Subject: Bench machine for soldering wires into circular connectors

Hello,

We make soldering equipment and sell it through dealers to cable and harness shops. Their operators solder wires into connector cups by hand, and the joints vary. We want a semi-automatic bench machine. The operator holds connector and wire and treads a pedal; the machine brings the hot tip and the solder, leaves, and cleans the tip. Settings for each connector must be stored and recalled.

A connector with its lead weighs up to 0.2 kg. The tip works at 400 °C and approaches at up to 150 mm/s, over at least 50 mm, from any angle between upright and 40 degrees. It must never press on a cup with more than 10 N, even if the work stands too high. Solder is 1.0 mm cored wire, fed at up to 60 mm/s from 750 g spools (64 mm across, 66 mm wide, 19 mm bore).

A bench place is 600 by 600 mm, with a shelf 450 mm above it. Forearms rest on the bench, so the working surface may be at most 35 mm high. Keep the machine under 22 kg.

Supply is 230 V through a detachable IEC lead, 260 W at most, and shop air at 4 bar in 6 mm tube. Fumes must be drawn off at the joint and filtered inside the machine. A stop within the operator's reach must cut motion and heat, with no restart by itself. The hot tip must not drop when power fails. We will certify to IEC 60204-1.

We expect to sell 200 a year, as a mid-priced product: cost matters, but dealers won't forgive poor joints. We assemble, wire and test in house and have a small machine shop. Local suppliers cover castings, mouldings, turned parts, plating, circuit boards, printed parts, sheet metal, springs and extrusions.

Regards,
Product manager

**Design reasoning**

## What the cup, the hand and the bench ask for

The work is light and hand-held, so it needs a rest, not a fixture. The hard demands are at the tip: a fast approach, a soft touch, a changeable angle, and no fall without power. The 35 mm working height and the 450 mm shelf settle where everything else can stand.

| Choice | Option | Outcome |
|---|---|---|
| Electronics | Under the work | A 100 mm high soldering station on 12 mm feet lifts the work above 112 mm: out |
| | Tower at the right rear | Deck at 12 + 15 = 27 mm: chosen |
| Angle | Tilt the work | The cup tips too, and molten solder runs to its lip: out |
| | Tilt the iron's slide | Cup stays upright: chosen |
| Drive | Air cylinder, 16 mm | 80 N at 4 bar, but it runs to a set stop, so depths can't be recalled: out |
| | Belt, 6.4 mm pulley radius | 0.5 kg pulls the motor back with 31 mN m: out |
| | Screw, 8 mm lead | The same weight pulls back with 6 mN m: chosen |

The base is 390 x 400 x 15 mm. The tower carries the touchscreen on its slope and the station behind its upright front. A beam to the left wall holds fan and filter, and the solder feeder stands in the open bay below.

## Bringing the iron down

At 150 mm/s an 8 mm lead turns at 1,125 rpm. Moving weight, float and friction ask less than about 25 N. At an assumed efficiency of 0.5 that is 25 x 8 / (2π x 0.5) = 64 mN m. The 57 mm frame stepper holds 1.0 N m; its rated thrust of 150 N takes 0.38 N m. We choose this frame for its detent torque, estimated at four times the weight's pull, which saves a brake. That needs a test.

A 12 mm ball rail guides the carriage over 60 mm down and 4 mm up, between rubber-sleeved stops. Two 688 bearings at the foot take thrust both ways. Coupling and screw are rigid, so dowels align foot block and motor plate, and the nut block is tightened only once the nut has found its place.

## Touching softly

The motor must not push the cup directly. The iron's arm therefore floats 5 mm on a 9 mm rail and hangs from a steel bridge. It weighs about 0.3 kg, or 2.9 N. Its spring has 0.62 N/mm and is compressed 2 mm at rest and 7 mm at full lift: 2.9 + 7 x 0.62 = 7.3 N at most.

A proximity sensor in the arm lets go within 1.4 mm of lift, or if its lead breaks, and stops the slide. The remaining 3.6 mm ask for 150² / (2 x 3.6) = 3.1 m/s² of braking, before any reaction time. At first touch the arm carries 3.4 mJ, so a cup that yields 0.5 mm takes at least 3.4 / 0.5 + 2.9 + 2 x 0.62 = 10.9 N. So the controller's program must slow the slide to 20 mm/s from a height stored with each connector, set above a cup that stands too high. The arm then carries 0.06 mJ, and the same cup takes at least 0.06 / 0.5 + 2.9 + 2 x 0.62 = 4.3 N. The contact test has to confirm that speed.

The iron stands 87 mm in front of the float rail. If the float bottoms at 150 N, the carriage sees 13 N m against its 18.6 N m. The drive's 300 N peak would give 26 N m, so we set the driver's current against a force gauge, to keep thrust below 210 N.

## Laying the head over

The head turns on two 6 mm shoulder screws between stainless cheeks, and two M5 screws at 36 mm radius clamp it. At 2 kN each and 0.15 friction they hold 2 x 2,000 x 0.15 x 0.036 = 21.6 N m. The 1.8 kg head asks about 3 N m fully over, and a 150 N jam on the iron's line, 48 mm from the pivot, another 7.2 N m. The slots end the tilt at upright and at 48 degrees.

## Solder, air and fume

A knurled 12 mm wheel drives the wire. Pushing with 10 N takes 60 mN m; the motor is rated 130 mN m. The idler's spring gives 10.2 N at 41.5 mm from the lever's pivot and the idler sits at 23.5 mm, so the nip is 18 N. A set screw limits how far the idler can flatten the wire. A PTFE tube leads to a needle on the floating arm, so needle and tip keep their distance while the arm lifts.

A bent steel jet blows across the tip, away from the operator and towards the fume hose. A 60 mm fan of 400 Pa draws through the hose and a closed filter box, apart from the wiring.

## Heat, supply and stop

We buy a 150 W induction iron with its station, and a touchscreen controller with two stepper axes. The 24 V loads add up to 3.4 A, or 81 W, on a 108 W supply.

The stop button has its own box on 0.8 m of lead. Each of its two contacts feeds one relay, and the relays in series supply both drives, the air valve and the relay that cuts the station's mains. They hold themselves, so only a reset restarts the machine. Earth leads meet at one bar on the base.

The iron's cord is clipped up the back of the slide plate and arches into the handle, which leaves slack for the stroke. A separate harness carries the two sensors' leads.

## Pieces for 200 machines a year

This volume doesn't repay moulds or dies, so most shapes come from flat blanks, bar and plate.

| Pieces | Material | Process |
|---|---|---|
| Base | Aluminium 6061-T6 | Sawn plate, milled, powder coated |
| Tower, beam, bay wall, covers | Steel DC01, 1.5 mm | Laser, folded where needed, powder coated; tower and bay welded |
| Electrical plate, station shelf | Galvanised DX51D, 1.5 mm | Laser, folded |
| Cheeks, rest, spool stand | Stainless 304, 2.5 mm | Laser, folded |
| Slide plate, motor plate, blocks, arm, iron clamp, feeder body, lever | Aluminium 6061-T6 | Milled, anodised |
| Needle holder, coupling, adjuster | Stainless 303 | Turned, sawn or drilled |
| Wire guides | Brass | Turned |
| Feed wheel | Steel C45 | Turned, knurled, hardened |
| Spool axle and collar | Aluminium 6061-T6 | Turned, anodised |
| Air jet | Stainless 304 tube | Bent |
| Filter box | PA12 | Powder printed |

Motors, rails, screw and nut, bearings, iron, station, controller, supply, drivers, fan, valve and stop box are bought.

## Building and servicing it

Station and wired electrical plate go on the open base first; the tower is lowered over them on to two dowels. Feeder and spool stand follow, then the bay. The head is built on the bench and set between its cheeks. The filter lifts out under the beam's lid, the tip comes off with one nut once the iron is out of its clamp, and a spool change takes one screw.

## Check against the brief

| Target | Verdict |
|---|---|
| 0.2 kg connector, hand-held | Met: adjustable rest on the base; 10 N at 40° bends its post at 6.4 x 43 / 18.8 = 15 MPa, and stainless 304 bears about 210 |
| Stored settings | To be tested with the controller's program, which is still to be written |
| Pedal | Socket at the rear; the pedal itself isn't in the model yet and has to be chosen |
| 400 °C tip | Rated by the bought iron; recovery to be tested |
| 150 mm/s approach | Torque suffices on paper; to be tested, as is how much of the stroke stays fast above a cup that stands too high |
| Upright to 40° | Met: 0 to 48°; the rest is slid in before the largest angles |
| 50 mm stroke at any angle | Met, with the hose bent aside and, at 40°, the rest slid right out: 60 mm at 27°, and at 40° about 52 mm before the needle's holder meets the base. With the pivot 15 mm above the base it would be about 39 mm. The other 11 mm need 11 x cos 40° = 8.4 mm of height, so the cheeks hold the pivot at 25 mm: 39 + 10 / cos 40° = 52 mm. In return the upright tip gets no lower than 38 mm above the base, 5 mm below the top of the rest's post. Missed above a cup on top of that post: the tip starts about 28 mm from it at 27°, and at 40° only (77 - 70) / cos 40° = 9 mm. A post 35 mm lower leaves (77 - 35) / cos 40° = 55 mm, or 51 mm above a cup 3 mm high; for a taller cup the pivot must rise by the difference. Upright it asks 125 - 35 - 60 = 30 mm more travel: a longer rail and screw and the pivot's height are to be worked out |
| 10 N on the cup | 7.3 N static, without the drag of cord and tubes, and at least 4.3 N on contact at 20 mm/s; both to be tested. Missed at full speed, if a cup stands above the height where the slide slows: a sensor must find the cup before the tip does, and has yet to be designed |
| 1.0 mm wire, 60 mm/s, given spool | Spool met: 18.8 mm axle, 66.2 mm between collars. Speed suffices on paper, with 95 rpm at the wheel; its grip and the wire's drag in the bent tube are to be tested against 10 N |
| 600 x 600 mm place | Met: about 480 wide with the head laid over, 480 deep with plugs. Put away behind, the stop box reaches 570 and its loose cord 630, so the cord must then be coiled |
| 450 mm shelf | Met: about 400, upright, over the cord |
| 35 mm surface | Met under the hands: 27 mm on the base, 29.5 mm on the rest's plate. Missed where the connector leans on the rest's post, at 70 mm: it must come down 35 mm, as above |
| 22 kg | Met by estimate: 16.5 to 19 kg, of which the base is 6.3 |
| 260 W | Not shown: 231 W leaves 29 W for converter losses; to be measured, and the drives' standing current cut if that falls short. The IEC lead fits a C14 inlet |
| 4 bar air, 6 mm tube | Met; how well the jet cleans the tip is to be tested |
| Fume at the joint | Missed: the hose's mouth is over 60 mm from the tip until the operator bends it nearer. A nozzle on the rest must hold it close to the cup and clear of the full stroke; its shape is to be worked out and its draught tested, as is the filter's catch |
| Stop, no restart | Met in the circuit; within reach with the box beside the base's front, where its lead reaches and the width becomes 480 + 68 = 548 mm; IEC 60204-1 to be tested |
| No drop without power | To be tested |
| Mid-priced | Not costed; parts and hours must be priced before release |

Also open: strokes beyond about 44 mm at 27°, or 28 mm at 40°, need the hose bent aside, nothing catches the blown dross, and without an encoder a lost step shows only at the home sensor, which the controller's program must check after every joint. The dross can burn hands and hose, so safe cleaning is missed: a steel catcher must stand in the jet's line; its place, clear of the stroke and of the fume's way to the nozzle, is to be worked out.

Nozzle, catcher, pedal, cup sensor and the lower post with its longer slide and higher pivot aren't in the model below yet. All hold up the release, as does the controller's program with its slower touch.

design.py (build123d, millimetres) builds the pieces and their assembly, and ends with product, the parts list, where each made piece names the folder of its shop programs. Its other words: bodies: what moves as one, the first standing still; joins: how the copies of a body hold; joints: a tree, each at 0 in the pose drawn; stops: copies that meet at the end of a range; couples: gears, screws, belts and cables; springs: their two ends; cables: drawn only; order: each copy with the way it comes from, and how far; show: about six seconds of the product at work; yearly: how many are made in a year; spec: the ratings, loads, sizes and flows of such a product; drives: what moves each axis; tools: tool points with their payload; unit: two parts of one bought reducer or screw. Part 1 of 4:

FILE: design.py
"""Semi-automatic connector soldering machine: a tilted, stepper-driven iron slide with solder feed, air jet and fume hose."""
import math
from functools import cache
from typing import NamedTuple

from build123d import *


X, Y, Z = Vector(1, 0, 0), Vector(0, 1, 0), Vector(0, 0, 1)
UP = (Align.CENTER, Align.CENTER, Align.MIN)
DOWN = (Align.CENTER, Align.CENTER, Align.MAX)
PITCH = {2.5: 0.45, 3: 0.5, 4: 0.7, 5: 0.8, 6: 1.0}  # ISO metric coarse
FINE = {5: 0.5, 8: 1.0}  # ISO metric fine
CLEAR = {2.5: 2.9, 3: 3.4, 4: 4.5, 5: 5.5}  # ISO 273, medium
CLINCH = {3: (4.2, 6.3, 1.5), 4: (5.4, 7.9, 2.0)}  # self-clinching nut: shank, body, height
WASHER = {3: (3.2, 7, 0.5), 4: (4.3, 9, 0.8), 5: (5.3, 10, 1)}  # ISO 7089
NUT = {2.5: (5, 2), 3: (5.5, 2.4), 4: (7, 3.2)}  # ISO 4032
LEAD_IN = 0.4  # chamfer at the mouth of a seat
POINT = 0.3  # length of a drill's point, in diameters


class Bore(NamedTuple):
    """A hole that starts at a point and runs along a direction; kind is drill, tap or ream; sink is a counterbore's diameter and depth."""
    kind: str
    d: float
    depth: float
    at: Vector
    way: Vector
    through: bool = False
    sink: tuple = ()
    fine: float = 0

    @property
    def pitch(self):
        return self.fine or PITCH[self.d]

    @property
    def drill(self):
        return {"drill": self.d, "ream": round(self.d - 0.15, 2)}.get(self.kind) or self.d - self.pitch

    @property
    def drilled(self):
        return self.depth + (0 if self.kind == "drill" or self.through else 1 if self.kind == "ream" else 3 * self.pitch)


def bores(kind, d, depth, way, *points, **more):
    return [Bore(kind, d, depth, Vector(p), way, **more) for p in points]


def facing(at, z, x=None):
    return Location(Plane(Vector(at), x_dir=x, z_dir=z))


def square(a, b=None):
    return [(i * a / 2, j * (b or a) / 2) for i in (-1, 1) for j in (-1, 1)]


# ---------------------------------------------------------------- base and cabinet, in the machine's frame
BASE_W, BASE_D, BASE_T, BASE_CORNER, BASE_EDGE = 390, 400, 15, 15, 0.8
FOOT_D, FOOT_H, FOOT_SEAT, FOOT_IN = 35, 12, 5, 26
DECK = FOOT_H + BASE_T
SHEET, STOUT = 1.5, 2.5  # painted and stainless sheet; each is bent to a radius of one thickness
BEND = 2 * SHEET  # outside radius
RELIEF = 2
FLANGE = 18
CAB_X, CAB_TOP = 194, 291
TOWER_X, TOWER_FRONT, CREASE_Z, BEAM_FRONT, BEAM_Z = 10, 155, 174, 251, 194
TOWER_MID = (CAB_X + TOWER_X) / 2
TOWER_LINE = [(BASE_D, CAB_TOP), (BEAM_FRONT, CAB_TOP), (TOWER_FRONT, CREASE_Z), (TOWER_FRONT, DECK)]
TOWER_BACK = BASE_D - SHEET
NUT_IN = 11  # a flange's nuts from the outside of its wall
TOWER_NUTS = [(x, y) for x in (TOWER_X + NUT_IN, CAB_X - NUT_IN) for y in (175, 346)]  # the rear ones lie clear of the feet
COVER_NUTS = [(x, z) for x in (TOWER_X + NUT_IN, CAB_X - NUT_IN) for z in (48, 160, 272)]
SEAM, LIP = 0.8, 22
LID_Z = CAB_TOP - SHEET
LID_NUTS = [(x, y) for x in (-180, -4) for y in (BEAM_FRONT + 12, BASE_D - 12)]
TAB_Y, TAB_DROP = (274, 376), 20
TAB_NUTS = [(y, BEAM_Z - 12) for y in (284, 366)]
SIDE_SCREW, SIDE_HOLE, COVER_STUD_AT = (284, 143), (209, 185), (100, 128)
WALL_FLANGE_Y = 292
WALL_NUTS = [(NUT_IN - CAB_X, y) for y in (304, 346)]
TOWER_PINS, WALL_PINS = [(TOWER_X + NUT_IN, y) for y in (205, 315)], [(NUT_IN - CAB_X, y) for y in (325, 388)]  # dowels that tower and bay are set on
DOWEL_D, DOWEL_L, PIN_PROUD, PIN_PLAY = 4, 10, 3.5, 0.3
WALL_HOLES, WALL_HOLE_D = [(332, 86), (289, 71)], 2.5
GROMMET_HOLE, GROMMET_BORE = 16, 12
HIGH_WAY, LOW_WAY, FLOOR_WAY = (345, 240), (345, 52), (-112, 276)  # cable ways through the tower's side and the beam's floor
GLAND_AT, GLAND_D = (-171, BEAM_FRONT, 273), 10
FAN_SWITCH_AT, FAN_SWITCH_D = (-146, BEAM_FRONT, 274), 12
FAN_AT = (-157, TOWER_BACK, 230)
FAN_S, FAN_T, FAN_P, FAN_BORE, FAN_HUB, FAN_FLANGE, FAN_BLADES = 60, 38, 50, 57, 31, 4, 7
GRILLE_RADII, GRILLE_SLOT, GRILLE_WEB = (12, 19, 26), 4.5, 3
# A closed box leads the fume from the spigot through a filter to the fan, apart from the wiring
DUCT_W, DUCT_WALL, DUCT_END, DUCT_LEDGE, INSERT_D, INSERT_L = 66, 2, 8, 3, 5, 6
DUCT_X, DUCT_Y, DUCT_Z = (FAN_AT[0] - DUCT_W / 2, FAN_AT[0] + DUCT_W / 2), (BEAM_FRONT + 4, TOWER_BACK - FAN_T), (BEAM_Z + SHEET, FAN_AT[2] + DUCT_W / 2)
FILTER_Y, FILTER_CAP = (312, 337), 2

SCREEN_W, SCREEN_H, SCREEN_PROUD, SCREEN_DEEP, SCREEN_UP = 138, 86, 6, 34, 84
SCREEN_CUT, SCREEN_FACE, SCREEN_PICTURE = (131, 79), (128, 76), (95, 54)
SCREEN_CLAMPS = square(90, SCREEN_CUT[1] - 1)
SLOPE_WAY = Vector(0, BEAM_FRONT - TOWER_FRONT, CAB_TOP - CREASE_Z).normalized()
SCREEN = facing(Vector(TOWER_MID, TOWER_FRONT, CREASE_Z) + SLOPE_WAY * SCREEN_UP, X.cross(SLOPE_WAY), X)

STATION_W, STATION_H, STATION_DEEP, STATION_Z = 124, 100, 125, 96.5
STATION = facing((TOWER_MID, TOWER_FRONT + SHEET, STATION_Z), -Y, X)
STATION_SCREWS = square(115, 89)
WINDOW_W, WINDOW_LOW, WINDOW_HIGH, ARCH_W, ARCH_RISE = 106, -38.5, 40.5, 90, 6.5
DISPLAY_AT, DISPLAY, KEYS_AT, KEY, KEY_PITCH = (0, 19.5), (21, 10), (0, -8), (13, 8.5), 15
ROCKER_AT, ROCKER, SOCKET_AT, PLUG_END = (-38.5, -24.5), (21, 15), (35.5, -24.5), 48
STATION_INLET, C13_NOSE, C13_BODY, C13_END = STATION * facing((-49, 26.5, -STATION_DEEP), -Z, X), (16, 24, 17), (18, 26, 30), 42  # IEC 60320 C14 in its back

SHELF_TOP, SHELF_HALF, SHELF_Y = STATION_Z - STATION_H / 2, 50, (182, 238)
SHELF_SCREWS = [(TOWER_MID + x, sum(SHELF_Y) / 2 + y) for x, y in square(2 * SHELF_HALF + 20, 40)]
PANEL_Y, PANEL_X, PANEL_TOP, PANEL_WING = 293.5, (30, 174), 270, (46, 14)  # the electrical plate; its wings taper from foot to top
PANEL_SCREWS = [(x, PANEL_Y - y) for x in (PANEL_X[0] + 12, PANEL_X[1] - 12) for y in (14, 38)]
PLUG_WINDOW, AIR_WINDOWS = (22, 30), [((81, 203), (56, 90)), ((96, 76), (54, 44))]  # for the station's plug, and behind supply and board
STUD_AT, STRIP_AT, STRIP_PITCH = (46, 46), (44, 88), 8
EARTH_BAR, BAR_SIZE, BAR_SCREWS, BAR_PITCH, BAR_WAYS = Pos(90, 340, DECK), (66, 8, 9), [(-28, 0), (28, 0)], 7.5, 6
BARE_SPOT = 12  # the coat is masked this wide under each earth lug and each screw of the earth bar
SUPPLY = facing((81, PANEL_Y, 203), Y, -Z)
SUPPLY_SIZE, SUPPLY_STEP, SUPPLY_SCREWS = (129, 97, 30), 17, square(80, 77)
SUPPLY_POLES = [-12.25 + 9.5 * k for k in range(-3, 4)]
SLIDE_DRIVER, SLIDE_DRIVER_SIZE = facing((155, PANEL_Y, 205), Y, Z), (118, 34, 75, 112)  # length, width, height, pitch of the holes
FEED_DRIVER, FEED_DRIVER_SIZE = facing((158, PANEL_Y, 88), Y, Z), (86, 21, 55, 79)
DRIVER_EAR, DRIVER_EAR_T, LUG_T, LUG_END, LOCK_T = 9, 3, 0.8, 16, 0.5
BOARD_W, BOARD_H, BOARD_T, BOARD_POST = 80, 64, 1.6, 8
BOARD = facing((96, PANEL_Y - SHEET + BOARD_POST, 76), Y, -X)
BOARD_HOLES = square(BOARD_W - 10, BOARD_H - 10)
BOARD_PLUGS = {"slide": (-23.5, 24), "supply": (-7, 24), "stop": (9, 24), "fan": (23, 24), "feed": (-24, -24), "heater": (-14.5, -24), "valve": (-5, -24), "pedal": (4.5, -24), "sensors": (18, -24), "control": (32, 0)}
INLET = facing((62, BASE_D, 80), Y, -X)
INLET_CUT, INLET_SCREWS = (27.5, 47.5), [(-20, 0), (20, 0)]  # IEC 60320 C14
INLET_T, INLET_DEEP = 3, 32
INLET_TABS = {"live": (-6, 18), "neutral": (6, 18), "earth": (0, -11.5)}
RELAY, RELAY_SIZE, RELAY_EAR, RELAY_STUDS, RELAY_TABS = facing((80, TOWER_BACK, 246), -Y, Z), (28, 22, 36), 2, [(-19, 0), (19, 0)], (18, 10)  # it cuts the station's mains
PEDAL, PEDAL_D = facing((118, BASE_D, 52), Y, -X), 12  # GX12 socket
STOP_SOCKET = facing((150, BASE_D, 52), Y, -X)
STOP_BOX, STOP_BOX_S, STOP_BOX_H, STOP_BOX_SEAM, STOP_BOX_WALL = Pos(135, 510, 0), 68, 53, 27, 2.5
STOP, STOP_D, STOP_DEEP = STOP_BOX * Pos(0, 0, STOP_BOX_H), 22, 47
STOP_GLAND, STOP_GLAND_D, STOP_GLAND_L = STOP_BOX * facing((0, STOP_BOX_S / 2, STOP_BOX_SEAM / 2), Y, X), 20, 22
VENT, VENT_PITCH, VENT_FIELDS = (30, 4), (36, 9), [((TOWER_MID, 190), 3, 5), ((140, 100), 1, 7)]

HOSE_D, HOSE_RIB, HOSE_WALL, HOSE_PITCH, HOSE_CUFF = 36, 2.4, 0.8, 7, 14
HOSE_TOP = (-171, 274)
HOSE_PATH = [(*HOSE_TOP, BEAM_Z - HOSE_CUFF), (-167, 268, 153), (-160, 254, 127), (-150, 229, 99), (-135, 194, 74), (-118, 149, 56), (-101, 97, 45.5)]
SPIGOT_D, CUFF_BORE = 30, 29.6
VALVE = Pos(-172, 273, DECK)
VALVE_W, VALVE_H, COIL_H, PORT_Z, VALVE_SCREWS = 20, 40, 34, 18, [(0, -6.5), (0, 6.5)]
VALVE_PORTS = [facing((VALVE_W / 2, 0, PORT_Z), X, -Y), facing((0, VALVE_W / 2 + 2, PORT_Z + 10), Y, X)]
AIR_TUBE, ELBOW_H, ELBOW_REACH, COLLET_H, COLLET_D = 6, 11, 18, 3, 8.4
G18 = (9.728, 0.907)  # ISO 228 G1/8
THROTTLE, THROTTLE_L = facing((-213, 198, 72), (-0.36, -0.25, 0.9)), 42
FEET = [(x, BASE_D / 2 + y) for x, y in square(BASE_W - 2 * FOOT_IN, BASE_D - 2 * FOOT_IN)]

REST = Location((-75, 25, DECK), (0, 0, 16))
REST_L, REST_W, REST_H, REST_POST = 55, 44, 43, 18
REST_SLOT, REST_SLOT_Y, REST_SLOT_W, REST_SCREW_X = (18, 49), 14, 4.5, 34

# ---------------------------------------------------------------- head: its z runs up the slide, its origin is the tilt pivot
PIVOT, TILT = Vector(4, 123, 52), 27  # so high that the needle's holder clears the base over 50 of stroke at 40 degrees
HEAD = Location(PIVOT, (0, -TILT, 0))
PLATE_T, PLATE_W, PLATE_Z = 12, 40, (-7, 247)
FACE, EDGE = -PLATE_T / 2, PLATE_W / 2
NOTCH_Z, NOTCH_Y, CORNER_R = (169, 213), -12, 3.5
CHEEK_SEAM, CHEEK_R, CHEEK_BACK, ARC_R, ARC_SPAN, ARC_W = 0.2, 48, 10, 36, 70, 5.5
TILT_MOST, PLATE_LEAD_IN = 48, 1  # the rear cheek's slot ends there, before the needle's holder meets the base
CHEEK_DOTS = [(-40, 7), (-36.5, 7)]
TRUNNION_D, TRUNNION_L, TRUNNION_REACH = 6, 3, 8
BRACKET_TAIL, BRACKET_SCREWS = 22, [(x, y) for x in (-38, 15.5) for y in (-10, 10)]
SCREW_X, SCREW_D, SCREW_LEAD, SCREW_TOP = -35, 10, 8, 217
FOOT_BLOCK_X, FOOT_BLOCK_Z = -47, (47, 62)
BEARING_688, BEARING_624 = (8, 10.6, 16, 5), (4, 6.9, 13, 5)  # bore, inner ring, outside, width
JOURNAL_Z, KEEPER_R = FOOT_BLOCK_Z[1] - 2 * BEARING_688[3], 11.6  # two washers keep the outer rings in their seat
MOTOR_PLATE_T, MOTOR_PLATE_X, MOTOR_PLATE_W = 5, (-64, 9), 58
MOTOR_Z = PLATE_Z[1] + MOTOR_PLATE_T
MOTOR_S, MOTOR_L, MOTOR_P, MOTOR_PILOT, MOTOR_CAPS, MOTOR_EAR = 56.4, 52, 47.14, 38.1, (12, 10), 5  # NEMA 23
SHAFT_D, SHAFT_L, SHAFT_FLAT = 6.35, 21, 2.7
COUPLING_D, COUPLING_L, COUPLING_Z = 12, 26, SCREW_TOP + 1


class Guide(NamedTuple):
    """A miniature ball rail and its carriage."""
    rail_w: float
    rail_h: float
    pitch: float
    sink: float
    height: float
    gap: float
    width: float
    length: float
    steel: float
    holes: tuple
    deep: float


RAIL_12 = Guide(12, 8, 25, 4.5, 13, 3, 27, 45.4, 32.4, (20, 20), 3.5)
RAIL_9 = Guide(9, 6.5, 20, 3.5, 10, 2, 20, 39.9, 29.9, (16, 15), 3)  # the long carriage bears 18.6 N m
RAIL_L, RAIL_Z, CARRIAGE_Z = 110, 131, 159
DATUM_D, DATUM_L, DATUM_PROUD, DATUM_P = 3, 8, 2.5, 90  # two pins that the rail is laid against
BUFFER_D, BUFFER_H, BUFFER_PIN = 10, 12, 5  # the end stops: shoulder screws in rubber sleeves
SHOULDER_5_REACH, SHOULDER_5_HEAD = 8, 9  # thread length and head of a stock 5 mm shoulder screw, M4
SLIDE_RANGE = [RAIL_Z - CARRIAGE_Z + s * (RAIL_L - RAIL_12.length) / 2 for s in (-1, 1)]
BLOCK_X, BLOCK_W, BLOCK_Z = (-49, FACE - RAIL_12.height), 42, (144, 181)
NUT_D, NUT_L, NUT_FLANGE, NUT_FLATS, NUT_T, NUT_P = 14, 18, 26, 21, 3.5, 20
FLAG_T, FLAG_X, FLAG_H = 1, (-34, 0), 11
SENSOR_T, SENSOR_Z = 7, (177, 209)
CLIP_T, CLIP_REACH, TIE_Z, CORD_D, HARNESS_D = 1.2, 11, 220, 5, 6
FLOAT, FLOAT_RAIL_L, FLOAT_RAIL_Z, FLOAT_Z = 5, 48, 166, 163.5
BRIDGE_T, BRIDGE_X = 3, (-76, -39)
ARM_X, ARM_Y, ARM_Z = (-75, BLOCK_X[0] - RAIL_9.height), (-26, 12), (151, BLOCK_Z[1] - FLOAT)
BAR_X, BAR_END, BAR_TOP = -53, -74, 163
HANGER_AT, HANGER_D, HANGER_L = (-67, 0), 4, 16
# The contact sensor rides in the arm and sees a flat steel plate under the nut block. It lets go within 1.4 of lift, or if its lead breaks, and stops the slide
PROBE_AT, PROBE_D, PROBE_L, PROBE_GAP, PROBE_NUT, TARGET_S = (-63, -33), 5, 25, 0.6, (8, 2.5), 12
TARGET_SCREWS = [(x, 4 - BLOCK_W / 2) for x in (-43, -30)]
HANGER_Z = BLOCK_Z[1] + BRIDGE_T - HANGER_L
FLOAT_SPRING = dict(wire=0.5, outer=6, active_coils=6, free_length=15, fitted_length=BLOCK_Z[1] - HANGER_Z)
IRON_X, IRON_Y, TIP_Z, GRIP_D = -48, -87, 73, 17
IRON = HEAD * Pos(IRON_X, IRON_Y, TIP_Z)
CLAMP_W, CLAMP_H, CLAMP_GAP, CLAMP_P, CAP_T, SADDLE_T = 40, 12, 1, 26, 11.5, 14.5
SADDLE_TAIL, STACK_AT = (-66, -52, -46), [(-59, y) for y in (-66, -52)]
AIR_X, AIR_Y, AIR_W, AIR_H, JET_X = (-65, -33), -59, 24, 12, -38
AIR_Z = ARM_Z[0] - AIR_H
# The air jet passes the iron's sleeve and turns back: it blows across the tip away from the operator, down to the mouth of the fume hose
JET_D, JET_WALL, JET_IN, JET_DROP, JET_R = 4, 1, 4, 13, 8
JET_SWING, JET_DIP, JET_AIM, JET_GAP, JET_TAIL = 130, 35, 2, 10, 15
JET_WAY = X.rotate(Axis.Y, JET_DIP).rotate(Axis.Z, JET_SWING)
JET_MOUTH = Vector(IRON_X, IRON_Y, TIP_Z + JET_AIM) - JET_WAY * JET_GAP
JET_LINE = [Vector(JET_X, AIR_Y, AIR_Z + JET_IN), Vector(JET_X, AIR_Y, AIR_Z - JET_DROP), JET_MOUTH - JET_WAY * JET_TAIL, JET_MOUTH]

# The iron, from the point of its tip upward. Its coil stands in the tip's bore and heats the tip's iron jacket.
TIP_PROFILE = [(0.6, 0), (2.6, 15), (4, 17), (4, 37)]
TIP_BORE = Bore("drill", 5, 15, Vector(0, 0, TIP_PROFILE[-1][1]), -Z)
SLEEVE_D, SLEEVE_TOP, IRON_NUT, GRIP_TOP, HANDLE_TOP, CAP_TOP, IRON_L = 11, 62, (58, 66, 74), 139, 194, 208, 241
IRON_THREAD, HEATER_D = 13, 9.4
SLEEVE_VENTS, SLEEVE_VENT, SLEEVE_VENT_TURN = (40, 51), (4.5, 1.6), -135

# The needle's holder: a post, a drop rod, a knuckle and an eye.
POST_Y, POST_Z, POST_D, POST_L, POST_SHANK, POST_IN, ROD_OUT = -19, 170, 10, 28, 6, 11, 21
POST = HEAD * facing((ARM_X[0], POST_Y, POST_Z), -X, Z)
POST_PROFILE = [(POST_SHANK / 2 - 0.41, -POST_IN), (POST_SHANK / 2 - 0.01, 0.4 - POST_IN), (POST_SHANK / 2 - 0.01, 0), (POST_D / 2, 0), (POST_D / 2, POST_L - 0.5), (POST_D / 2 - 0.5, POST_L)]
ROD_D, ROD_L = 4, 100
EYE_Z, EYE_OUT, NEEDLE_SWING, NEEDLE_DIP, NEEDLE_REACH = 116, 9.5, -48, 26, 88
KNUCKLE = HEAD * Location((ARM_X[0] - ROD_OUT, POST_Y, EYE_Z), (0, 0, NEEDLE_SWING))
KNUCKLE_S, KNUCKLE_R, KNUCKLE_Z, ROD_SEAT = 10, 1, (-5, 15), 6
EYE_D, EYE_L, EYE_SHANK = 9, 11, 5
EYE_PROFILE = [(EYE_SHANK / 2 - 0.32, 0.3 - KNUCKLE_S), (EYE_SHANK / 2 - 0.02, 0.6 - KNUCKLE_S), (EYE_SHANK / 2 - 0.02, 0), (EYE_D / 2, 0), (EYE_D / 2, EYE_L - 0.5), (EYE_D / 2 - 0.5, EYE_L)]
EYE = KNUCKLE * Rot(0, NEEDLE_DIP, 0) * facing((0, -KNUCKLE_S / 2, 0), -Y, X)
NEEDLE = EYE * facing((0, 0, EYE_OUT - KNUCKLE_S / 2), X, Y)
BARREL_Z, BARREL_BORE, BARREL_THREAD = (-18, 48), 2, 5
BARREL_L = BARREL_Z[1] - BARREL_Z[0]
FERRULE_D, FERRULE_L, NEEDLE_D, TUBE_D = 6, 13, 1.6, 3
NEEDLE_L = 36  # it starts at the bottom of the cone in its nut, which leads the wire in
FERRULE_PROFILE = [(FERRULE_D / 2 - 0.3, 0), (FERRULE_D / 2, 0.3), (FERRULE_D / 2, FERRULE_L - 1), (FERRULE_D / 2 - 0.7, FERRULE_L)]

# ---------------------------------------------------------------- solder feeder: its origin is on the motor's axis, on the body's floor
PILLAR_H, FEED_FLOOR, FEED_X, FEED_HALF, FEED_WALL, FEED_HIGH = 35, 6, (-31, 41), 36, 7, 19
FEEDER = Pos(-113, 300, DECK + PILLAR_H + FEED_FLOOR)
PILLARS = [(x, y) for x in (FEED_X[0] + 5, FEED_X[1] - 5) for y in (-30, 30)]
FEED_MOTOR_S, FEED_MOTOR_L, FEED_MOTOR_P, FEED_PILOT, FEED_CAPS, FEED_SHAFT, FEED_SHAFT_L = 42.3, 34, 31, 22, (8, 9), 5, 24  # NEMA 17
WHEEL_D, WHEEL_Z, WHEEL_L, KNURL_FROM, WIRE_D, WIRE_Z = 12, 1, 16, 9, 1, 13.1
KNURL_BITE, WIRE_Y = 0.1, (-45, 52)
WIRE_X = (WHEEL_D + WIRE_D) / 2 - KNURL_BITE
IDLER_X = WIRE_X + (WIRE_D + BEARING_624[2]) / 2
LEVER_X, LEVER_Y, LEVER_Z, LEVER_PIVOT, PIVOT_L = (9, 22), (-38, 28), (0.2, 9.8), (16.5, 23.5), 10
LEVER_WAIST, LEVER_END, THUMB_L, THUMB_TOP = -10, 5, 9, 30  # the thumb tab stands up at its free end
NIP_SCREW_AT, NIP_SCREW_L, NIP_GAP = (-33, 13), 12, 0.4  # a screw in the tab is set so far off the guide's wall: the idler can't flatten the wire
SPRING_Y, SPRING_Z, SPRING_POCKET, SPRING_WALL, LEVER_LIFT = -18, 5, 3, 8, 3.5
GUIDE_WALL_X, GUIDE_THREAD, GUIDE_NOSE, GUIDE_FUNNEL, GUIDE_THROAT = (-2, 13), 6, FEED_HALF - 4.5, 2.2, 8
GUIDE_SHANK = [(1.4, -GUIDE_NOSE), (2.25, 3 - GUIDE_NOSE), (2.25, -8.75), (GUIDE_THREAD / 2, -8), (GUIDE_THREAD / 2, -2), (2.25, -2), (2.25, 0), (4.5, 0)]
GUIDE_HEAD, INLET_HEAD = 9, 6
GUIDE_PROFILE, INLET_PROFILE = [GUIDE_SHANK + [(4.5, head - 0.5), (4, head)] for head in (GUIDE_HEAD, INLET_HEAD)]
EYELET_D, EYELET_IN, EYELET_BORE, EYELET_R = 6, 4, 2, 4  # a flared ceramic eye takes the wire from any part of the spool
LINER_Z = (GUIDE_THROAT - GUIDE_NOSE, INLET_HEAD - EYELET_IN)
FEED_SPRING = dict(wire=0.7, outer=6, active_coils=7, free_length=18.5, fitted_length=14)  # 18 N on the wire, and none with the adjuster 4.5 turns out
POCKET_D = FEED_SPRING["outer"] + 0.5
ADJUSTER_D, ADJUSTER_L, ADJUSTER_HEAD, ADJUSTER_PILOT = 8, 15, 10, 4  # M8 x 1: the spring passes the thread's core
PILOT_L = FEED_SPRING["fitted_length"] - LEVER_LIFT
ADJUSTER_PROFILE = [(ADJUSTER_PILOT / 2 - 0.4, -PILOT_L), (ADJUSTER_PILOT / 2, 0.4 - PILOT_L), (ADJUSTER_PILOT / 2, 0), (ADJUSTER_D / 2, 0), (ADJUSTER_D / 2, ADJUSTER_L - 2), (3.25, ADJUSTER_L - 2), (3.25, ADJUSTER_L),
                    (ADJUSTER_HEAD / 2, ADJUSTER_L), (ADJUSTER_HEAD / 2, ADJUSTER_L + 9.5), (ADJUSTER_HEAD / 2 - 0.5, ADJUSTER_L + 10)]
SPRING_SEAT = FEEDER * facing((LEVER_X[1] - SPRING_POCKET, SPRING_Y, SPRING_Z), X)
STAND_X, SPOOL_Y, SPOOL_Z, STAND_W, STAND_FOOT = -144, 384, 116, 30, 22  # the winding is centred on the feeder's inlet
STAND_SCREWS = [(STAND_X + STAND_FOOT - 7, SPOOL_Y + y) for y in (-8, 8)]
SPOOL = facing((STAND_X, SPOOL_Y, SPOOL_Z), X, Z)
SPOOL_D, SPOOL_W, SPOOL_BORE, SPOOL_CHEEK, SPOOL_CORE, WINDING_D = 64, 66, 19, 3, 26, 56
AXLE_D, AXLE_L, AXLE_SHOULDER, COLLAR_D, COLLAR_L = SPOOL_BORE - 0.2, 82, 4, 28, 8
AXLE_PROFILE = [(COLLAR_D / 2, 0), (COLLAR_D / 2, AXLE_SHOULDER), (AXLE_D / 2, AXLE_SHOULDER), (AXLE_D / 2, AXLE_L - 1), (AXLE_D / 2 - 1, AXLE_L)]

# ---------------------------------------------------------------- holes, by piece
BASE_HOLES = {
    "feet": bores("tap", 5, BASE_T, Z, *[(*p, FOOT_H) for p in FEET], through=True),
    "cabinet": bores("drill", CLEAR[4], BASE_T, Z, *[(*p, FOOT_H) for p in TOWER_NUTS + WALL_NUTS], through=True),
    "pins": bores("ream", DOWEL_D, DOWEL_L - PIN_PROUD, -Z, *[(*p, DECK) for p in TOWER_PINS + WALL_PINS]),
    "valve": bores("drill", CLEAR[3], BASE_T, Z, *[(VALVE * Pos(*p, -BASE_T)).position for p in VALVE_SCREWS], through=True),
    "bracket": bores("tap", 4, 9, -Z, *[(PIVOT.X + x, PIVOT.Y + y, DECK) for x, y in BRACKET_SCREWS]),
    "rest": bores("tap", 4, 9, -Z, (REST * Pos(REST_SCREW_X, REST_SLOT_Y)).position),
    "chassis": bores("tap", 4, 9, -Z, *[(*p, DECK) for p in SHELF_SCREWS + PANEL_SCREWS]),
    "earth": bores("tap", 4, 9, -Z, *[(EARTH_BAR * Pos(p)).position for p in BAR_SCREWS]),
    "stand": bores("tap", 4, 9, -Z, *[(*p, DECK) for p in STAND_SCREWS]),
    "pillars": bores("tap", 4, 9, -Z, *[(FEEDER * Pos(*p, -PILLAR_H - FEED_FLOOR)).position for p in PILLARS]),
    "spare": bores("tap", 4, 9, -Z, (-141, 158, DECK)) + bores("tap", 3, 7, -Z, (-136, 248, DECK)),
    "edge": bores("drill", 2.5, 5, X, (-BASE_W / 2, 27, FOOT_H + BASE_T / 2)),
}
JOINT_Y, DOWEL_Y, FOOT_BLOCK_MID = (-7, 7), (-15, 15), sum(FOOT_BLOCK_Z) / 2  # two dowels each hold motor plate and foot block in line
DOWEL_SLOT = 5  # the second dowel of each pair stands in a slot that points at the first
FOOT_BLOCK_SLOT, MOTOR_PLATE_SLOT, DOWEL_DEPTH = facing((FACE, DOWEL_Y[1], FOOT_BLOCK_MID), -X, Y), facing((0, DOWEL_Y[1], MOTOR_Z), -Z, Y), 6
PLATE_HOLES = {
    "rail": bores("tap", 3, 6, X, *[(FACE, 0, RAIL_Z + k * RAIL_12.pitch) for k in range(-2, 3)]),
    "buffers": bores("tap", 4, PLATE_T, X, *[(FACE, 0, RAIL_Z + s * (RAIL_L + BUFFER_D) / 2) for s in (-1, 1)], through=True),
    "foot": bores("drill", CLEAR[4], PLATE_T, -X, *[(-FACE, y, FOOT_BLOCK_MID) for y in JOINT_Y], through=True, sink=(8, 4.5)),
    "foot dowel": bores("ream", DOWEL_D, 6, X, *[(FACE, y, FOOT_BLOCK_MID) for y in DOWEL_Y]),
    "datum": bores("ream", DATUM_D, DATUM_L - DATUM_PROUD, X, *[(FACE, (RAIL_12.rail_w + DATUM_D) / 2, RAIL_Z + s * DATUM_P / 2) for s in (-1, 1)]),
    "clips": bores("tap", 4, 7.5, -X, (-FACE, 3, 94), (-FACE, -1, 143)),
    "pivot": [b for s in (-1, 1) for b in bores("tap", 5, 11, Y * -s, (0, s * EDGE, 0))],
    "clamp": [b for s in (-1, 1) for b in bores("tap", 5, 11, Y * -s, (0, s * EDGE, ARC_R))],
    "top": bores("tap", 4, 9, -Z, *[(0, y, PLATE_Z[1]) for y in JOINT_Y]),
    "top dowel": bores("ream", DOWEL_D, 6, -Z, *[(0, y, PLATE_Z[1]) for y in DOWEL_Y]),
    "sensor": bores("tap", 3, 6, Y, *[(1, NOTCH_Y, z) for z in (196, 204)]),
    "spare": bores("drill", 2, 4, Y, *[(x, -EDGE, NOTCH_Z[0] - 4) for x in (-3, 3)]),
}
FOOT_BLOCK_HOLES = {
    "screws": bores("tap", 4, 10, -X, *[(FACE, y, FOOT_BLOCK_MID) for y in JOINT_Y]),
    "dowel": bores("ream", DOWEL_D, DOWEL_DEPTH, -X, (FACE, DOWEL_Y[0], FOOT_BLOCK_MID)),
    "keepers": bores("tap", 4, 8.5, -Z, *[(SCREW_X, s * KEEPER_R, FOOT_BLOCK_Z[1]) for s in (-1, 1)]),
    "way": bores("drill", 14, FOOT_BLOCK_Z[1] - FOOT_BLOCK_Z[0], -Z, (SCREW_X, 0, FOOT_BLOCK_Z[1]), through=True),
}
MOTOR_PLATE_HOLES = {
    "motor": bores("tap", 4, MOTOR_PLATE_T, -Z, *[(SCREW_X + x, y, MOTOR_Z) for x, y in square(MOTOR_P)], through=True),
    "screws": bores("drill", CLEAR[4], MOTOR_PLATE_T, -Z, *[(0, y, MOTOR_Z) for y in JOINT_Y], through=True),
    "dowel": bores("ream", DOWEL_D, MOTOR_PLATE_T, -Z, (0, DOWEL_Y[0], MOTOR_Z), through=True),
}
COUPLING_HOLES = {
    "bore": bores("ream", SHAFT_D, COUPLING_L, -Z, (0, 0, COUPLING_L), through=True),
    "set": bores("tap", 3, COUPLING_D / 2, -Y, *[(0, COUPLING_D / 2, z) for z in (6, COUPLING_L - 6)], through=True),
}
BLOCK_HOLES = {
    "nut": bores("ream", NUT_D, BLOCK_Z[1] - BLOCK_Z[0], -Z, (SCREW_X, 0, BLOCK_Z[1]), through=True),
    "flange": bores("tap", 3, 5.5, -Z, *[(SCREW_X, s * NUT_P / 2, BLOCK_Z[1]) for s in (-1, 1)]),
    "bridge": bores("tap", 3, 6.5, -Z, *[(BLOCK_X[0] + 5, s * (BLOCK_W / 2 - 4), BLOCK_Z[1]) for s in (-1, 1)]),
    "carriage": bores("drill", CLEAR[3], BLOCK_X[1] - BLOCK_X[0], X, *[(BLOCK_X[0], y, CARRIAGE_Z + z) for z, y in square(*RAIL_12.holes)], through=True, sink=(6, 8)),
    "float": bores("tap", 3, SCREW_X - BLOCK_X[0] - NUT_D / 2 + 0.5, X, *[(BLOCK_X[0], 0, FLOAT_RAIL_Z + s * RAIL_9.pitch / 2) for s in (-1, 1)], through=True),
    "flag": bores("tap", 3, 5, Y, *[(x, -BLOCK_W / 2, BLOCK_Z[1] - FLAG_H / 2) for x in (-29.5, -23)]),
    "target": bores("tap", 3, 5.5, Z, *[(*p, BLOCK_Z[0]) for p in TARGET_SCREWS]),
}
CHEEK_HOLES = {"dots": bores("drill", 1.5, STOUT, Y, *[(x, -EDGE - STOUT, z) for x, z in CHEEK_DOTS], through=True)}
ARM_HOLES = {
    "carriage": bores("drill", CLEAR[3], ARM_X[1] - ARM_X[0], X, *[(ARM_X[0], y, FLOAT_Z + z) for z, y in square(*RAIL_9.holes)], through=True, sink=(6, 6.5)),
    "hanger": bores("tap", 3, ARM_Z[1] - HANGER_Z + 8.5, -Z, (*HANGER_AT, ARM_Z[1]), sink=(7, ARM_Z[1] - HANGER_Z)),
    "probe": bores("drill", PROBE_D + 0.2, BAR_TOP - ARM_Z[0], -Z, (*PROBE_AT, BAR_TOP), through=True),
    "stack": bores("drill", CLEAR[4], BAR_TOP - ARM_Z[0], -Z, *[(*p, BAR_TOP) for p in STACK_AT], through=True),
    "post": bores("ream", POST_SHANK, POST_IN + 0.5, X, (ARM_X[0], POST_Y, POST_Z)),
    "lock": bores("tap", 3, POST_Y - ARM_Y[0], Y, (ARM_X[0] + 6, ARM_Y[0], POST_Z), through=True),
}
CLAMP_AT = [(IRON_X + s * CLAMP_P / 2, BAR_TOP + CLAMP_H / 2) for s in (-1, 1)]
SADDLE_HOLES = {
    "stack": bores("drill", CLEAR[4], CLAMP_H, -Z, *[(*p, BAR_TOP + CLAMP_H) for p in STACK_AT], through=True),
    "cap": bores("tap", 4, 9, Y, *[(x, IRON_Y + CLAMP_GAP / 2, z) for x, z in CLAMP_AT]),
}
CAP_HOLES = {"screws": bores("drill", CLEAR[4], CAP_T, Y, *[(x, IRON_Y - CLAMP_GAP / 2 - CAP_T, z) for x, z in CLAMP_AT], through=True, sink=(8, 3.5))}
AIR_HOLES = {
    "stack": bores("tap", 4, AIR_H, -Z, *[(*p, ARM_Z[0]) for p in STACK_AT], through=True),
    "port": bores("tap", 5, 5.5, X, (AIR_X[0], AIR_Y, AIR_Z + AIR_H / 2)),
    "passage": bores("drill", 2.5, JET_X - AIR_X[0] + 1, X, (AIR_X[0], AIR_Y, AIR_Z + AIR_H / 2)),
    "jet": bores("drill", JET_D + 0.1, AIR_H / 2, Z, (JET_X, AIR_Y, AIR_Z)),
}
POST_HOLES = {
    "rod": bores("drill", ROD_D + 0.1, POST_D, -X, (POST_D / 2, 0, ROD_OUT), through=True),
    "lock": bores("tap", 3, POST_L - ROD_OUT, -Z, (0, 0, POST_L), through=True),
}
KNUCKLE_HOLES = {
    "rod": bores("drill", ROD_D + 0.1, KNUCKLE_Z[1] - ROD_SEAT, -Z, (0, 0, KNUCKLE_Z[1])),
    "eye": bores("ream", EYE_SHANK, KNUCKLE_S, Y, (0, -KNUCKLE_S / 2, 0), through=True),
    "lock": bores("tap", 3, KNUCKLE_S / 2, -Y, (0, KNUCKLE_S / 2, (KNUCKLE_Z[1] + ROD_SEAT) / 2), through=True),
}
EYE_HOLES = {
    "barrel": bores("drill", ROD_D + 0.1, EYE_D, -X, (EYE_D / 2, 0, EYE_OUT - KNUCKLE_S / 2), through=True),
    "lock": bores("tap", 3, EYE_L - EYE_OUT + KNUCKLE_S / 2, -Z, (0, 0, EYE_L), through=True),
    "draw": bores("tap", 3, 6, Z, (0, 0, EYE_PROFILE[0][1])),
}
FERRULE_THREAD = bores("tap", ROD_D, BARREL_THREAD + 0.5, Z, (0, 0, 0))
NEEDLE_NUT_HOLES = {"barrel": FERRULE_THREAD, "needle": bores("drill", NEEDLE_D + 0.05, FERRULE_L, Z, (0, 0, 0), through=True)}
FERRULE_HOLES = {"barrel": FERRULE_THREAD, "tube": bores("tap", TUBE_D, 7, -Z, (0, 0, FERRULE_L), through=True)}  # the PTFE tube is screwed in and takes the thread
FEED_BODY_HOLES = {
    "motor": bores("drill", CLEAR[3], FEED_FLOOR, -Z, *[(*p, 0) for p in square(FEED_MOTOR_P)], through=True, sink=(6, 3.5)),
    "pillars": bores("drill", CLEAR[4], FEED_FLOOR, -Z, *[(*p, 0) for p in PILLARS], through=True),
    "pivot": bores("tap", 4, FEED_FLOOR, -Z, (*LEVER_PIVOT, 0), through=True),
    "guides": [b for s in (-1, 1) for b in bores("tap", GUIDE_THREAD, FEED_WALL, Y * -s, (WIRE_X, s * FEED_HALF, WIRE_Z), through=True)],
    "adjuster": bores("tap", ADJUSTER_D, SPRING_WALL, -X, (FEED_X[1], SPRING_Y, SPRING_Z), through=True, fine=FINE[ADJUSTER_D]),
}
LEVER_HOLES = {
    "pivot": bores("ream", 5, LEVER_Z[1] - LEVER_Z[0], -Z, (*LEVER_PIVOT, LEVER_Z[1]), through=True),
    "idler": bores("tap", 4, LEVER_Z[1] - LEVER_Z[0], -Z, (IDLER_X, 0, LEVER_Z[1]), through=True),
    "stop": bores("tap", 3, 8, -X, (LEVER_X[1], *NIP_SCREW_AT), through=True),
}
WHEEL_HOLES = {
    "bore": bores("ream", FEED_SHAFT, WHEEL_L, -Z, (0, 0, WHEEL_L), through=True),
    "set": bores("tap", 3, WHEEL_D / 2, -Y, (0, WHEEL_D / 2, KNURL_FROM / 2), through=True),
}
WIRE_BORE = bores("drill", WIRE_D + 0.3, GUIDE_THROAT, Z, (0, 0, -GUIDE_NOSE), through=True)
GUIDE_HOLES = {
    "wire": WIRE_BORE,
    "tube": bores("drill", TUBE_D, GUIDE_HEAD - LINER_Z[0], -Z, (0, 0, GUIDE_HEAD)),
    "mouth": bores("tap", 5, 5, -Z, (0, 0, GUIDE_HEAD)),
}
INLET_HOLES = {
    "wire": WIRE_BORE,
    "tube": bores("drill", TUBE_D, INLET_HEAD - LINER_Z[0], -Z, (0, 0, INLET_HEAD)),
    "mouth": bores("drill", EYELET_D + 0.1, EYELET_IN, -Z, (0, 0, INLET_HEAD)),
}
AXLE_HOLES = {"screw": bores("tap", 5, 11, Z, (0, 0, 0))}
COLLAR_HOLES = {
    "bore": bores("drill", SPOOL_BORE, COLLAR_L, -Z, (0, 0, COLLAR_L), through=True),
    "set": bores("tap", 4, COLLAR_D / 2 - 6, -X, (COLLAR_D / 2, 0, COLLAR_L / 2), through=True),
}


# ================================================================ features that many pieces share
def outline(*corners):
    """A face through (x, y) corners; a third number rounds that corner."""
    face = Face(Wire.make_polygon([c[:2] for c in corners]))
    for x, y, *radius in corners:
        if radius:
            face = face.fillet_2d(radius[0], [face.vertices().sort_by_distance((x, y, 0))[0]])
    return face if face.normal_at().Z > 0 else -face


def oblong(xs, ys, *radius):
    return outline(*[(x, y, *radius) for x, y in ((xs[0], ys[0]), (xs[1], ys[0]), (xs[1], ys[1]), (xs[0], ys[1]))])


def inside(line, t):
    """The line that runs t to the left of this one."""
    points = [Vector(p) for p in line]
    lefts = [Z.cross(b - a).normalized() for a, b in zip(points, points[1:])]
    return [tuple(p + (a + b) * (t / (1 + a.dot(b))))[:2] for p, a, b in zip(points, lefts[:1] + lefts, lefts + lefts[-1:])]


def folded(line, t=SHEET):
    """The section of a sheet that lies to the left of the line, bent to a radius of one thickness."""
    near, far = list(line), inside(line, t)
    for k in range(1, len(line) - 1):
        left = (Vector(line[k]) - Vector(line[k - 1])).cross(Vector(line[k + 1]) - Vector(line[k])).Z > 0
        near[k], far[k] = (*near[k], 2 * t if left else t), (*far[k], t if left else 2 * t)
    return outline(*near, *far[::-1])


def span(face, axis, ends, mode=Mode.ADD):
    """Extrudes a face drawn in (y, z), (x, z) or (x, y) along x, y or z from one coordinate to another."""
    plane, way = {"x": (Plane.YZ.offset(ends[0]), X), "y": (Plane.XZ.offset(-ends[0]), Y), "z": (Plane.XY.offset(ends[0]), Z)}[axis]
    extrude(plane * face, amount=abs(ends[1] - ends[0]), dir=way * math.copysign(1, ends[1] - ends[0]), mode=mode)


def spin(*profile, mode=Mode.ADD):
    """Revolves a closed (r, z) profile about z."""
    revolve(Plane.XZ * outline(*profile), Axis.Z, mode=mode)


def turn(profile):
    spin((0, profile[0][1]), *profile, (0, profile[-1][1]))


def pierce(d, *places):
    """Round holes through a sheet, along the z of each place."""
    with Locations(*places):
        Cylinder(d / 2, 2.2 * BRIDGE_T, mode=Mode.SUBTRACT)


def drill(table):
    """Cuts a table of bores; threads are drawn at their major diameter, and blind holes end in the drill's point."""
    for b in (b for group in table.values() for b in group):
        r, core = b.d / 2, b.drill / 2
        mouth = [(b.sink[0] / 2, 0), (b.sink[0] / 2, b.sink[1]), (r, b.sink[1])] if b.sink else [(r + LEAD_IN, 0), (r, LEAD_IN)] if b.kind == "ream" else [(r, 0)]
        end = [(0, b.depth)] if b.through else [(core, b.depth), (core, b.drilled)] * (b.kind != "drill") + [(0, b.drilled + POINT * b.drill)]
        with Locations(facing(b.at, b.way)):
            add(Solid.revolve(Plane.XZ * outline((0, 0), *mouth, (r, b.depth), *end), 360, Axis.Z), mode=Mode.SUBTRACT)


def hexagon(flats, low, high, mode=Mode.ADD):
    span(outline(*[(flats / math.sqrt(3) * math.cos(k * math.pi / 3), flats / math.sqrt(3) * math.sin(k * math.pi / 3)) for k in range(6)]), "z", (low, high), mode)


def ring(bore, outside, low, high):
    spin((bore / 2, low), (outside / 2, low), (outside / 2, high), (bore / 2, high))


def on_panel(x, z):
    return facing((x, PANEL_Y, z), Y, -X)


def driver_screws(place, size):
    return [place * Pos(s * size[3] / 2, 0) for s in (-1, 1)]


DRIVER_AT = driver_screws(SLIDE_DRIVER, SLIDE_DRIVER_SIZE) + driver_screws(FEED_DRIVER, FEED_DRIVER_SIZE)
STRIP = on_panel(*STRIP_AT)
STRIP_SCREWS = [STRIP * Pos(s * STRIP_PITCH / 2, 0) for s in (-1, 1)]
FAN = facing(FAN_AT, -Y, Z)
TOWER_STUD = facing((CAB_X - SHEET, *HIGH_WAY), -X, -Z)  # in line with the cable way, through which a straight driver reaches its nut
COVER_STUD = facing((COVER_STUD_AT[0], TOWER_BACK, COVER_STUD_AT[1]), -Y, -Z)


# ================================================================ base and cabinet
def make_base():
    half = BASE_W / 2
    with BuildPart() as base:
        span(outline((BASE_CORNER - half, 0), (half - BASE_CORNER, 0), (half, BASE_CORNER), (half, BASE_D), (-half, BASE_D), (-half, BASE_CORNER)), "z", (FOOT_H, DECK))
        chamfer(base.edges().group_by(Axis.Z)[-1], BASE_EDGE)
        drill(BASE_HOLES)
    return base.part


def make_tower_front():
    with BuildPart() as front:
        span(folded(TOWER_LINE), "x", (TOWER_X, CAB_X))
        with BuildSketch(SCREEN):
            RectangleRounded(*SCREEN_CUT, 1)
        extrude(amount=-SHEET, mode=Mode.SUBTRACT)
        with BuildSketch(STATION):
            with BuildLine():
                Polyline((-ARCH_W / 2, WINDOW_HIGH), (-WINDOW_W / 2, WINDOW_HIGH), (-WINDOW_W / 2, WINDOW_LOW), (WINDOW_W / 2, WINDOW_LOW), (WINDOW_W / 2, WINDOW_HIGH), (ARCH_W / 2, WINDOW_HIGH))
                ThreePointArc((ARCH_W / 2, WINDOW_HIGH), (0, WINDOW_HIGH + ARCH_RISE), (-ARCH_W / 2, WINDOW_HIGH))
            make_face()
        extrude(amount=SHEET, mode=Mode.SUBTRACT)
        pierce(CLEAR[3], *[STATION * Pos(p) for p in STATION_SCREWS])
    return front.part


def tower_side():
    """The tower's left wall with its foot and rear flanges, before its own holes."""
    _, top, crease, (front, _) = inside(TOWER_LINE, SHEET)
    low, back = DECK + BEND, TOWER_BACK - BEND
    with BuildPart() as side:
        span(outline((front, low), (back - RELIEF, low), (back - RELIEF, low + RELIEF), (back, low + RELIEF), (back, LID_Z), (*top, SHEET), (*crease, SHEET)), "x", (TOWER_X, TOWER_X + SHEET))
        span(folded([(TOWER_X, low + 1), (TOWER_X, DECK), (TOWER_X + FLANGE, DECK)]), "y", (front, back - RELIEF))
        span(folded([(TOWER_X + FLANGE, TOWER_BACK), (TOWER_X, TOWER_BACK), (TOWER_X, back - 1)]), "z", (low + RELIEF, LID_Z))
        pierce(CLINCH[4][0], *[Pos(*p, DECK) for p in TOWER_NUTS if p[0] < TOWER_MID], *[facing((x, TOWER_BACK, z), Y) for x, z in COVER_NUTS if x < TOWER_MID])
    return side.part


def make_tower_left():
    with BuildPart() as side:
        add(tower_side())
        pierce(CLINCH[4][0], *[facing((TOWER_X, *p), X) for p in (*TAB_NUTS, SIDE_SCREW)])
        pierce(WALL_HOLE_D, facing((TOWER_X, *SIDE_HOLE), X))
        pierce(DOWEL_D + PIN_PLAY, *[Pos(*p, DECK) for p in TOWER_PINS])
        pierce(GROMMET_HOLE, *[facing((TOWER_X, *p), X) for p in (HIGH_WAY, LOW_WAY)])
    return side.part


def make_tower_right():
    with BuildPart() as side:
        add(mirror(tower_side(), Plane.YZ.offset(TOWER_MID), mode=Mode.PRIVATE))
        pierce(4, TOWER_STUD)
    return side.part


def make_rear_cover():
    with BuildPart() as cover:
        span(oblong((TOWER_X, CAB_X), (DECK + 0.5, LID_Z - 0.3), 1), "y", (TOWER_BACK, BASE_D))
        with BuildSketch(INLET):
            RectangleRounded(*INLET_CUT, 2)
        for (x, z), across, high in VENT_FIELDS:
            with BuildSketch(facing((x, BASE_D, z), Y, -X)):
                with GridLocations(*VENT_PITCH, across, high):
                    SlotOverall(*VENT)
        extrude(amount=-SHEET, mode=Mode.SUBTRACT)
        pierce(CLEAR[4], *[facing((x, BASE_D, z), Y) for x, z in COVER_NUTS])
        pierce(CLEAR[3], *[INLET * Pos(p) for p in INLET_SCREWS])
        pierce(4, COVER_STUD)
        pierce(3, *[RELAY * Pos(p) for p in RELAY_STUDS])
        pierce(PEDAL_D + 0.2, PEDAL, STOP_SOCKET)
    return cover.part


def make_beam():
    end, lips = TOWER_X - SEAM, LID_Z
    with BuildPart() as beam:
        span(folded([(BEAM_FRONT + LIP, lips), (BEAM_FRONT, lips), (BEAM_FRONT, BEAM_Z), (BASE_D, BEAM_Z), (BASE_D, lips), (BASE_D - LIP, lips)]), "x", (SHEET - CAB_X, end))
        span(oblong((TOWER_X - BEND - 1.5, end), (TAB_Y[0] - RELIEF, TAB_Y[1] + RELIEF)), "z", (BEAM_Z, BEAM_Z + SHEET), Mode.SUBTRACT)
        span(folded([(TOWER_X, BEAM_Z - TAB_DROP), (TOWER_X, BEAM_Z + SHEET), (TOWER_X - 2 * BEND, BEAM_Z + SHEET)]), "y", TAB_Y)
        with BuildSketch(FAN):  # the fume outlet
            for r in GRILLE_RADII:
                gap = math.degrees((GRILLE_SLOT + GRILLE_WEB) / r)
                for k in range(4):
                    SlotArc(Edge.make_circle(r, start_angle=90 * k + gap / 2, end_angle=90 * (k + 1) - gap / 2), GRILLE_SLOT)
        extrude(amount=-SHEET, mode=Mode.SUBTRACT)
        pierce(CLEAR[4], *[FAN * Pos(p) for p in square(FAN_P)], *[facing((TOWER_X, *p), X) for p in TAB_NUTS])
        pierce(CLINCH[4][0], *[Pos(*p, lips) for p in LID_NUTS])
        pierce(SPIGOT_D + 0.2, Pos(*HOSE_TOP, BEAM_Z))
        pierce(GROMMET_HOLE, Pos(*FLOOR_WAY, BEAM_Z))
        pierce(GLAND_D + 0.2, facing(GLAND_AT, Y))
        pierce(FAN_SWITCH_D + 0.2, facing(FAN_SWITCH_AT, Y))
    return beam.part

def make_bay_wall():
    low, notch = DECK + BEND, WALL_FLANGE_Y - RELIEF
    with BuildPart() as wall:
        span(outline((BEAM_FRONT, DECK), (notch, DECK), (notch, low + 1.5), (WALL_FLANGE_Y, low + 1.5), (WALL_FLANGE_Y, low), (BASE_D, low), (BASE_D, LID_Z), (BEAM_FRONT, LID_Z)), "x", (-CAB_X, SHEET - CAB_X))
        span(folded([(-CAB_X, low + 1), (-CAB_X, DECK), (FLANGE - CAB_X, DECK)]), "y", (WALL_FLANGE_Y, BASE_D))
        pierce(CLINCH[4][0], *[Pos(*p, DECK) for p in WALL_NUTS])
        pierce(DOWEL_D + PIN_PLAY, *[Pos(*p, DECK) for p in WALL_PINS])
        pierce(WALL_HOLE_D, *[facing((-CAB_X, *p), X) for p in WALL_HOLES])
    return wall.part


def make_lid():
    with BuildPart() as lid:
        span(oblong((-CAB_X, TOWER_X - 0.3), (BEAM_FRONT, BASE_D), 1), "z", (LID_Z, CAB_TOP))
        pierce(CLEAR[4], *[Pos(*p, CAB_TOP) for p in LID_NUTS])
    return lid.part


def make_spigot():
    with BuildPart() as spigot:
        ring(SPIGOT_D - 2 * SHEET, SPIGOT_D, 1 - HOSE_CUFF, 3 * SHEET)
    return spigot.part


def inset(ends, by):
    return ends[0] + by, ends[1] - by


def make_filter_box():
    room = inset(DUCT_X, DUCT_WALL), inset(DUCT_Z, DUCT_WALL)
    with BuildPart() as box:
        span(oblong(DUCT_X, DUCT_Z, 1), "y", DUCT_Y)
        span(oblong(*room), "y", (DUCT_Y[0] + DUCT_WALL, DUCT_Y[1] - DUCT_END), Mode.SUBTRACT)
        span(oblong(*room), "y", inset(FILTER_Y, -DUCT_WALL))  # ledges that the filter seals on
        span(oblong(*[inset(ends, DUCT_LEDGE) for ends in room]), "y", inset(FILTER_Y, -DUCT_WALL), Mode.SUBTRACT)
        span(oblong(room[0], FILTER_Y), "z", (room[1][0], DUCT_Z[1]), Mode.SUBTRACT)
        with BuildSketch(FAN * Pos(0, 0, FAN_T)):
            Circle(FAN_BORE / 2)
            with GridLocations(FAN_P, FAN_P, 2, 2):
                Circle(INSERT_D / 2)
        extrude(amount=DUCT_END, mode=Mode.SUBTRACT)
        pierce(SPIGOT_D + 0.4, Pos(*HOSE_TOP, DUCT_Z[0]))
    return box.part


def make_station_shelf():
    half = [(SHELF_HALF + FLANGE - 1, DECK + SHEET), (SHELF_HALF, DECK + SHEET), (SHELF_HALF, SHELF_TOP)]
    with BuildPart() as shelf:
        span(folded([(TOWER_MID + x, z) for x, z in half] + [(TOWER_MID - x, z) for x, z in half[::-1]]), "y", SHELF_Y)
        pierce(CLEAR[4], *[Pos(*p, DECK) for p in SHELF_SCREWS])
    return shelf.part


def make_electrical_plate():
    """A channel: two wings brace it, and each stands on a foot with two screws."""
    (left, right), low, back = PANEL_X, DECK + BEND, PANEL_Y - BEND
    toe, brow = [PANEL_Y - wing for wing in PANEL_WING]
    wing = outline((toe, low), (back - RELIEF, low), (back - RELIEF, low + RELIEF), (back, low + RELIEF), (back, PANEL_TOP), (brow, PANEL_TOP, 3), (toe, low + FLANGE))
    with BuildPart() as plate:
        span(folded([(right, back - 1), (right, PANEL_Y), (left, PANEL_Y), (left, back - 1)]), "z", (low + RELIEF, PANEL_TOP))
        span(wing, "x", (left, left + SHEET))
        span(wing, "x", (right - SHEET, right))
        span(folded([(left, low + 1), (left, DECK), (left + FLANGE, DECK)]), "y", (toe, back - RELIEF))
        span(folded([(right - FLANGE, DECK), (right, DECK), (right, low + 1)]), "y", (toe, back - RELIEF))
        for (x, z), size in [((STATION_INLET.position.X, STATION_INLET.position.Z), PLUG_WINDOW), *AIR_WINDOWS]:
            with BuildSketch(on_panel(x, z)):
                RectangleRounded(*size, 3)
        extrude(amount=-SHEET, mode=Mode.SUBTRACT)
        pierce(CLEAR[4], *[Pos(*p, DECK) for p in PANEL_SCREWS])
        pierce(CLEAR[3], *[SUPPLY * Pos(p) for p in SUPPLY_SCREWS])
        pierce(CLINCH[3][0], *DRIVER_AT, *[BOARD * Pos(*p, SHEET - BOARD_POST) for p in BOARD_HOLES])
        pierce(CLEAR[2.5], *STRIP_SCREWS)
        pierce(4, on_panel(*STUD_AT))
    return plate.part


def make_board():
    with BuildPart() as board:
        span(oblong((-BOARD_W / 2, BOARD_W / 2), (-BOARD_H / 2, BOARD_H / 2)), "z", (0, BOARD_T))
        pierce(3.2, *[Pos(p) for p in BOARD_HOLES])
    return board.part


def make_rest():
    toe, post = 2 * STOUT, (REST_W / 2 - REST_POST, REST_W / 2)
    with BuildPart() as rest:
        span(oblong((toe, REST_L), (-REST_W / 2, REST_W / 2)), "z", (0, STOUT))
        span(folded([(0, REST_H), (0, 0), (toe + 1, 0)], STOUT), "y", post)
        fillet(rest.edges().filter_by(Axis.Z).group_by(Axis.X)[-1] + rest.edges().filter_by(Axis.X).group_by(Axis.Z)[-1], 2)
        with BuildSketch():
            with Locations(*[(sum(REST_SLOT) / 2, s * REST_SLOT_Y) for s in (-1, 1)]):
                SlotCenterToCenter(REST_SLOT[1] - REST_SLOT[0], REST_SLOT_W)
        extrude(amount=STOUT, mode=Mode.SUBTRACT)
    return rest.part


# ================================================================ tilting head
def cheek_blank(slot_span):  # the bracket is two cheeks whose feet meet, as a brake can't fold so deep a U
    """Its origin is the pivot; it stands square to the base."""
    floor, out, flat = DECK - PIVOT.Z, EDGE + STOUT, EDGE - STOUT
    with BuildPart() as cheek:
        span(folded([(-out, CHEEK_R), (-out, floor), (-CHEEK_SEAM, floor)], STOUT), "x", (-CHEEK_R, CHEEK_BACK))
        with BuildSketch(Plane.XZ):
            Circle(CHEEK_R)
            add(outline((-CHEEK_R, 0), (-CHEEK_R, floor), (CHEEK_BACK, floor), (CHEEK_BACK, CHEEK_R, 2), (0, CHEEK_R), (0, 0)))
        extrude(amount=out, mode=Mode.INTERSECT)
        span(outline((0, -flat), (BRACKET_TAIL, -flat, 2), (BRACKET_TAIL, -CHEEK_SEAM), (0, -CHEEK_SEAM)), "z", (floor, floor + STOUT))
        with BuildSketch(Plane.XZ):
            SlotArc(Edge.make_circle(ARC_R, start_angle=90, end_angle=90 + slot_span), ARC_W)
            Circle(TRUNNION_D / 2 + 0.1)
        extrude(amount=out, mode=Mode.SUBTRACT)
        pierce(CLEAR[4], *[Pos(x, y, floor) for x, y in BRACKET_SCREWS if y < 0])
    return cheek.part


def make_front_cheek():
    with BuildPart() as cheek:
        add(cheek_blank(ARC_SPAN))
        drill(CHEEK_HOLES)
    return cheek.part


def make_rear_cheek():
    with BuildPart() as cheek:
        add(mirror(cheek_blank(TILT_MOST), Plane.XZ, mode=Mode.PRIVATE))
    return cheek.part
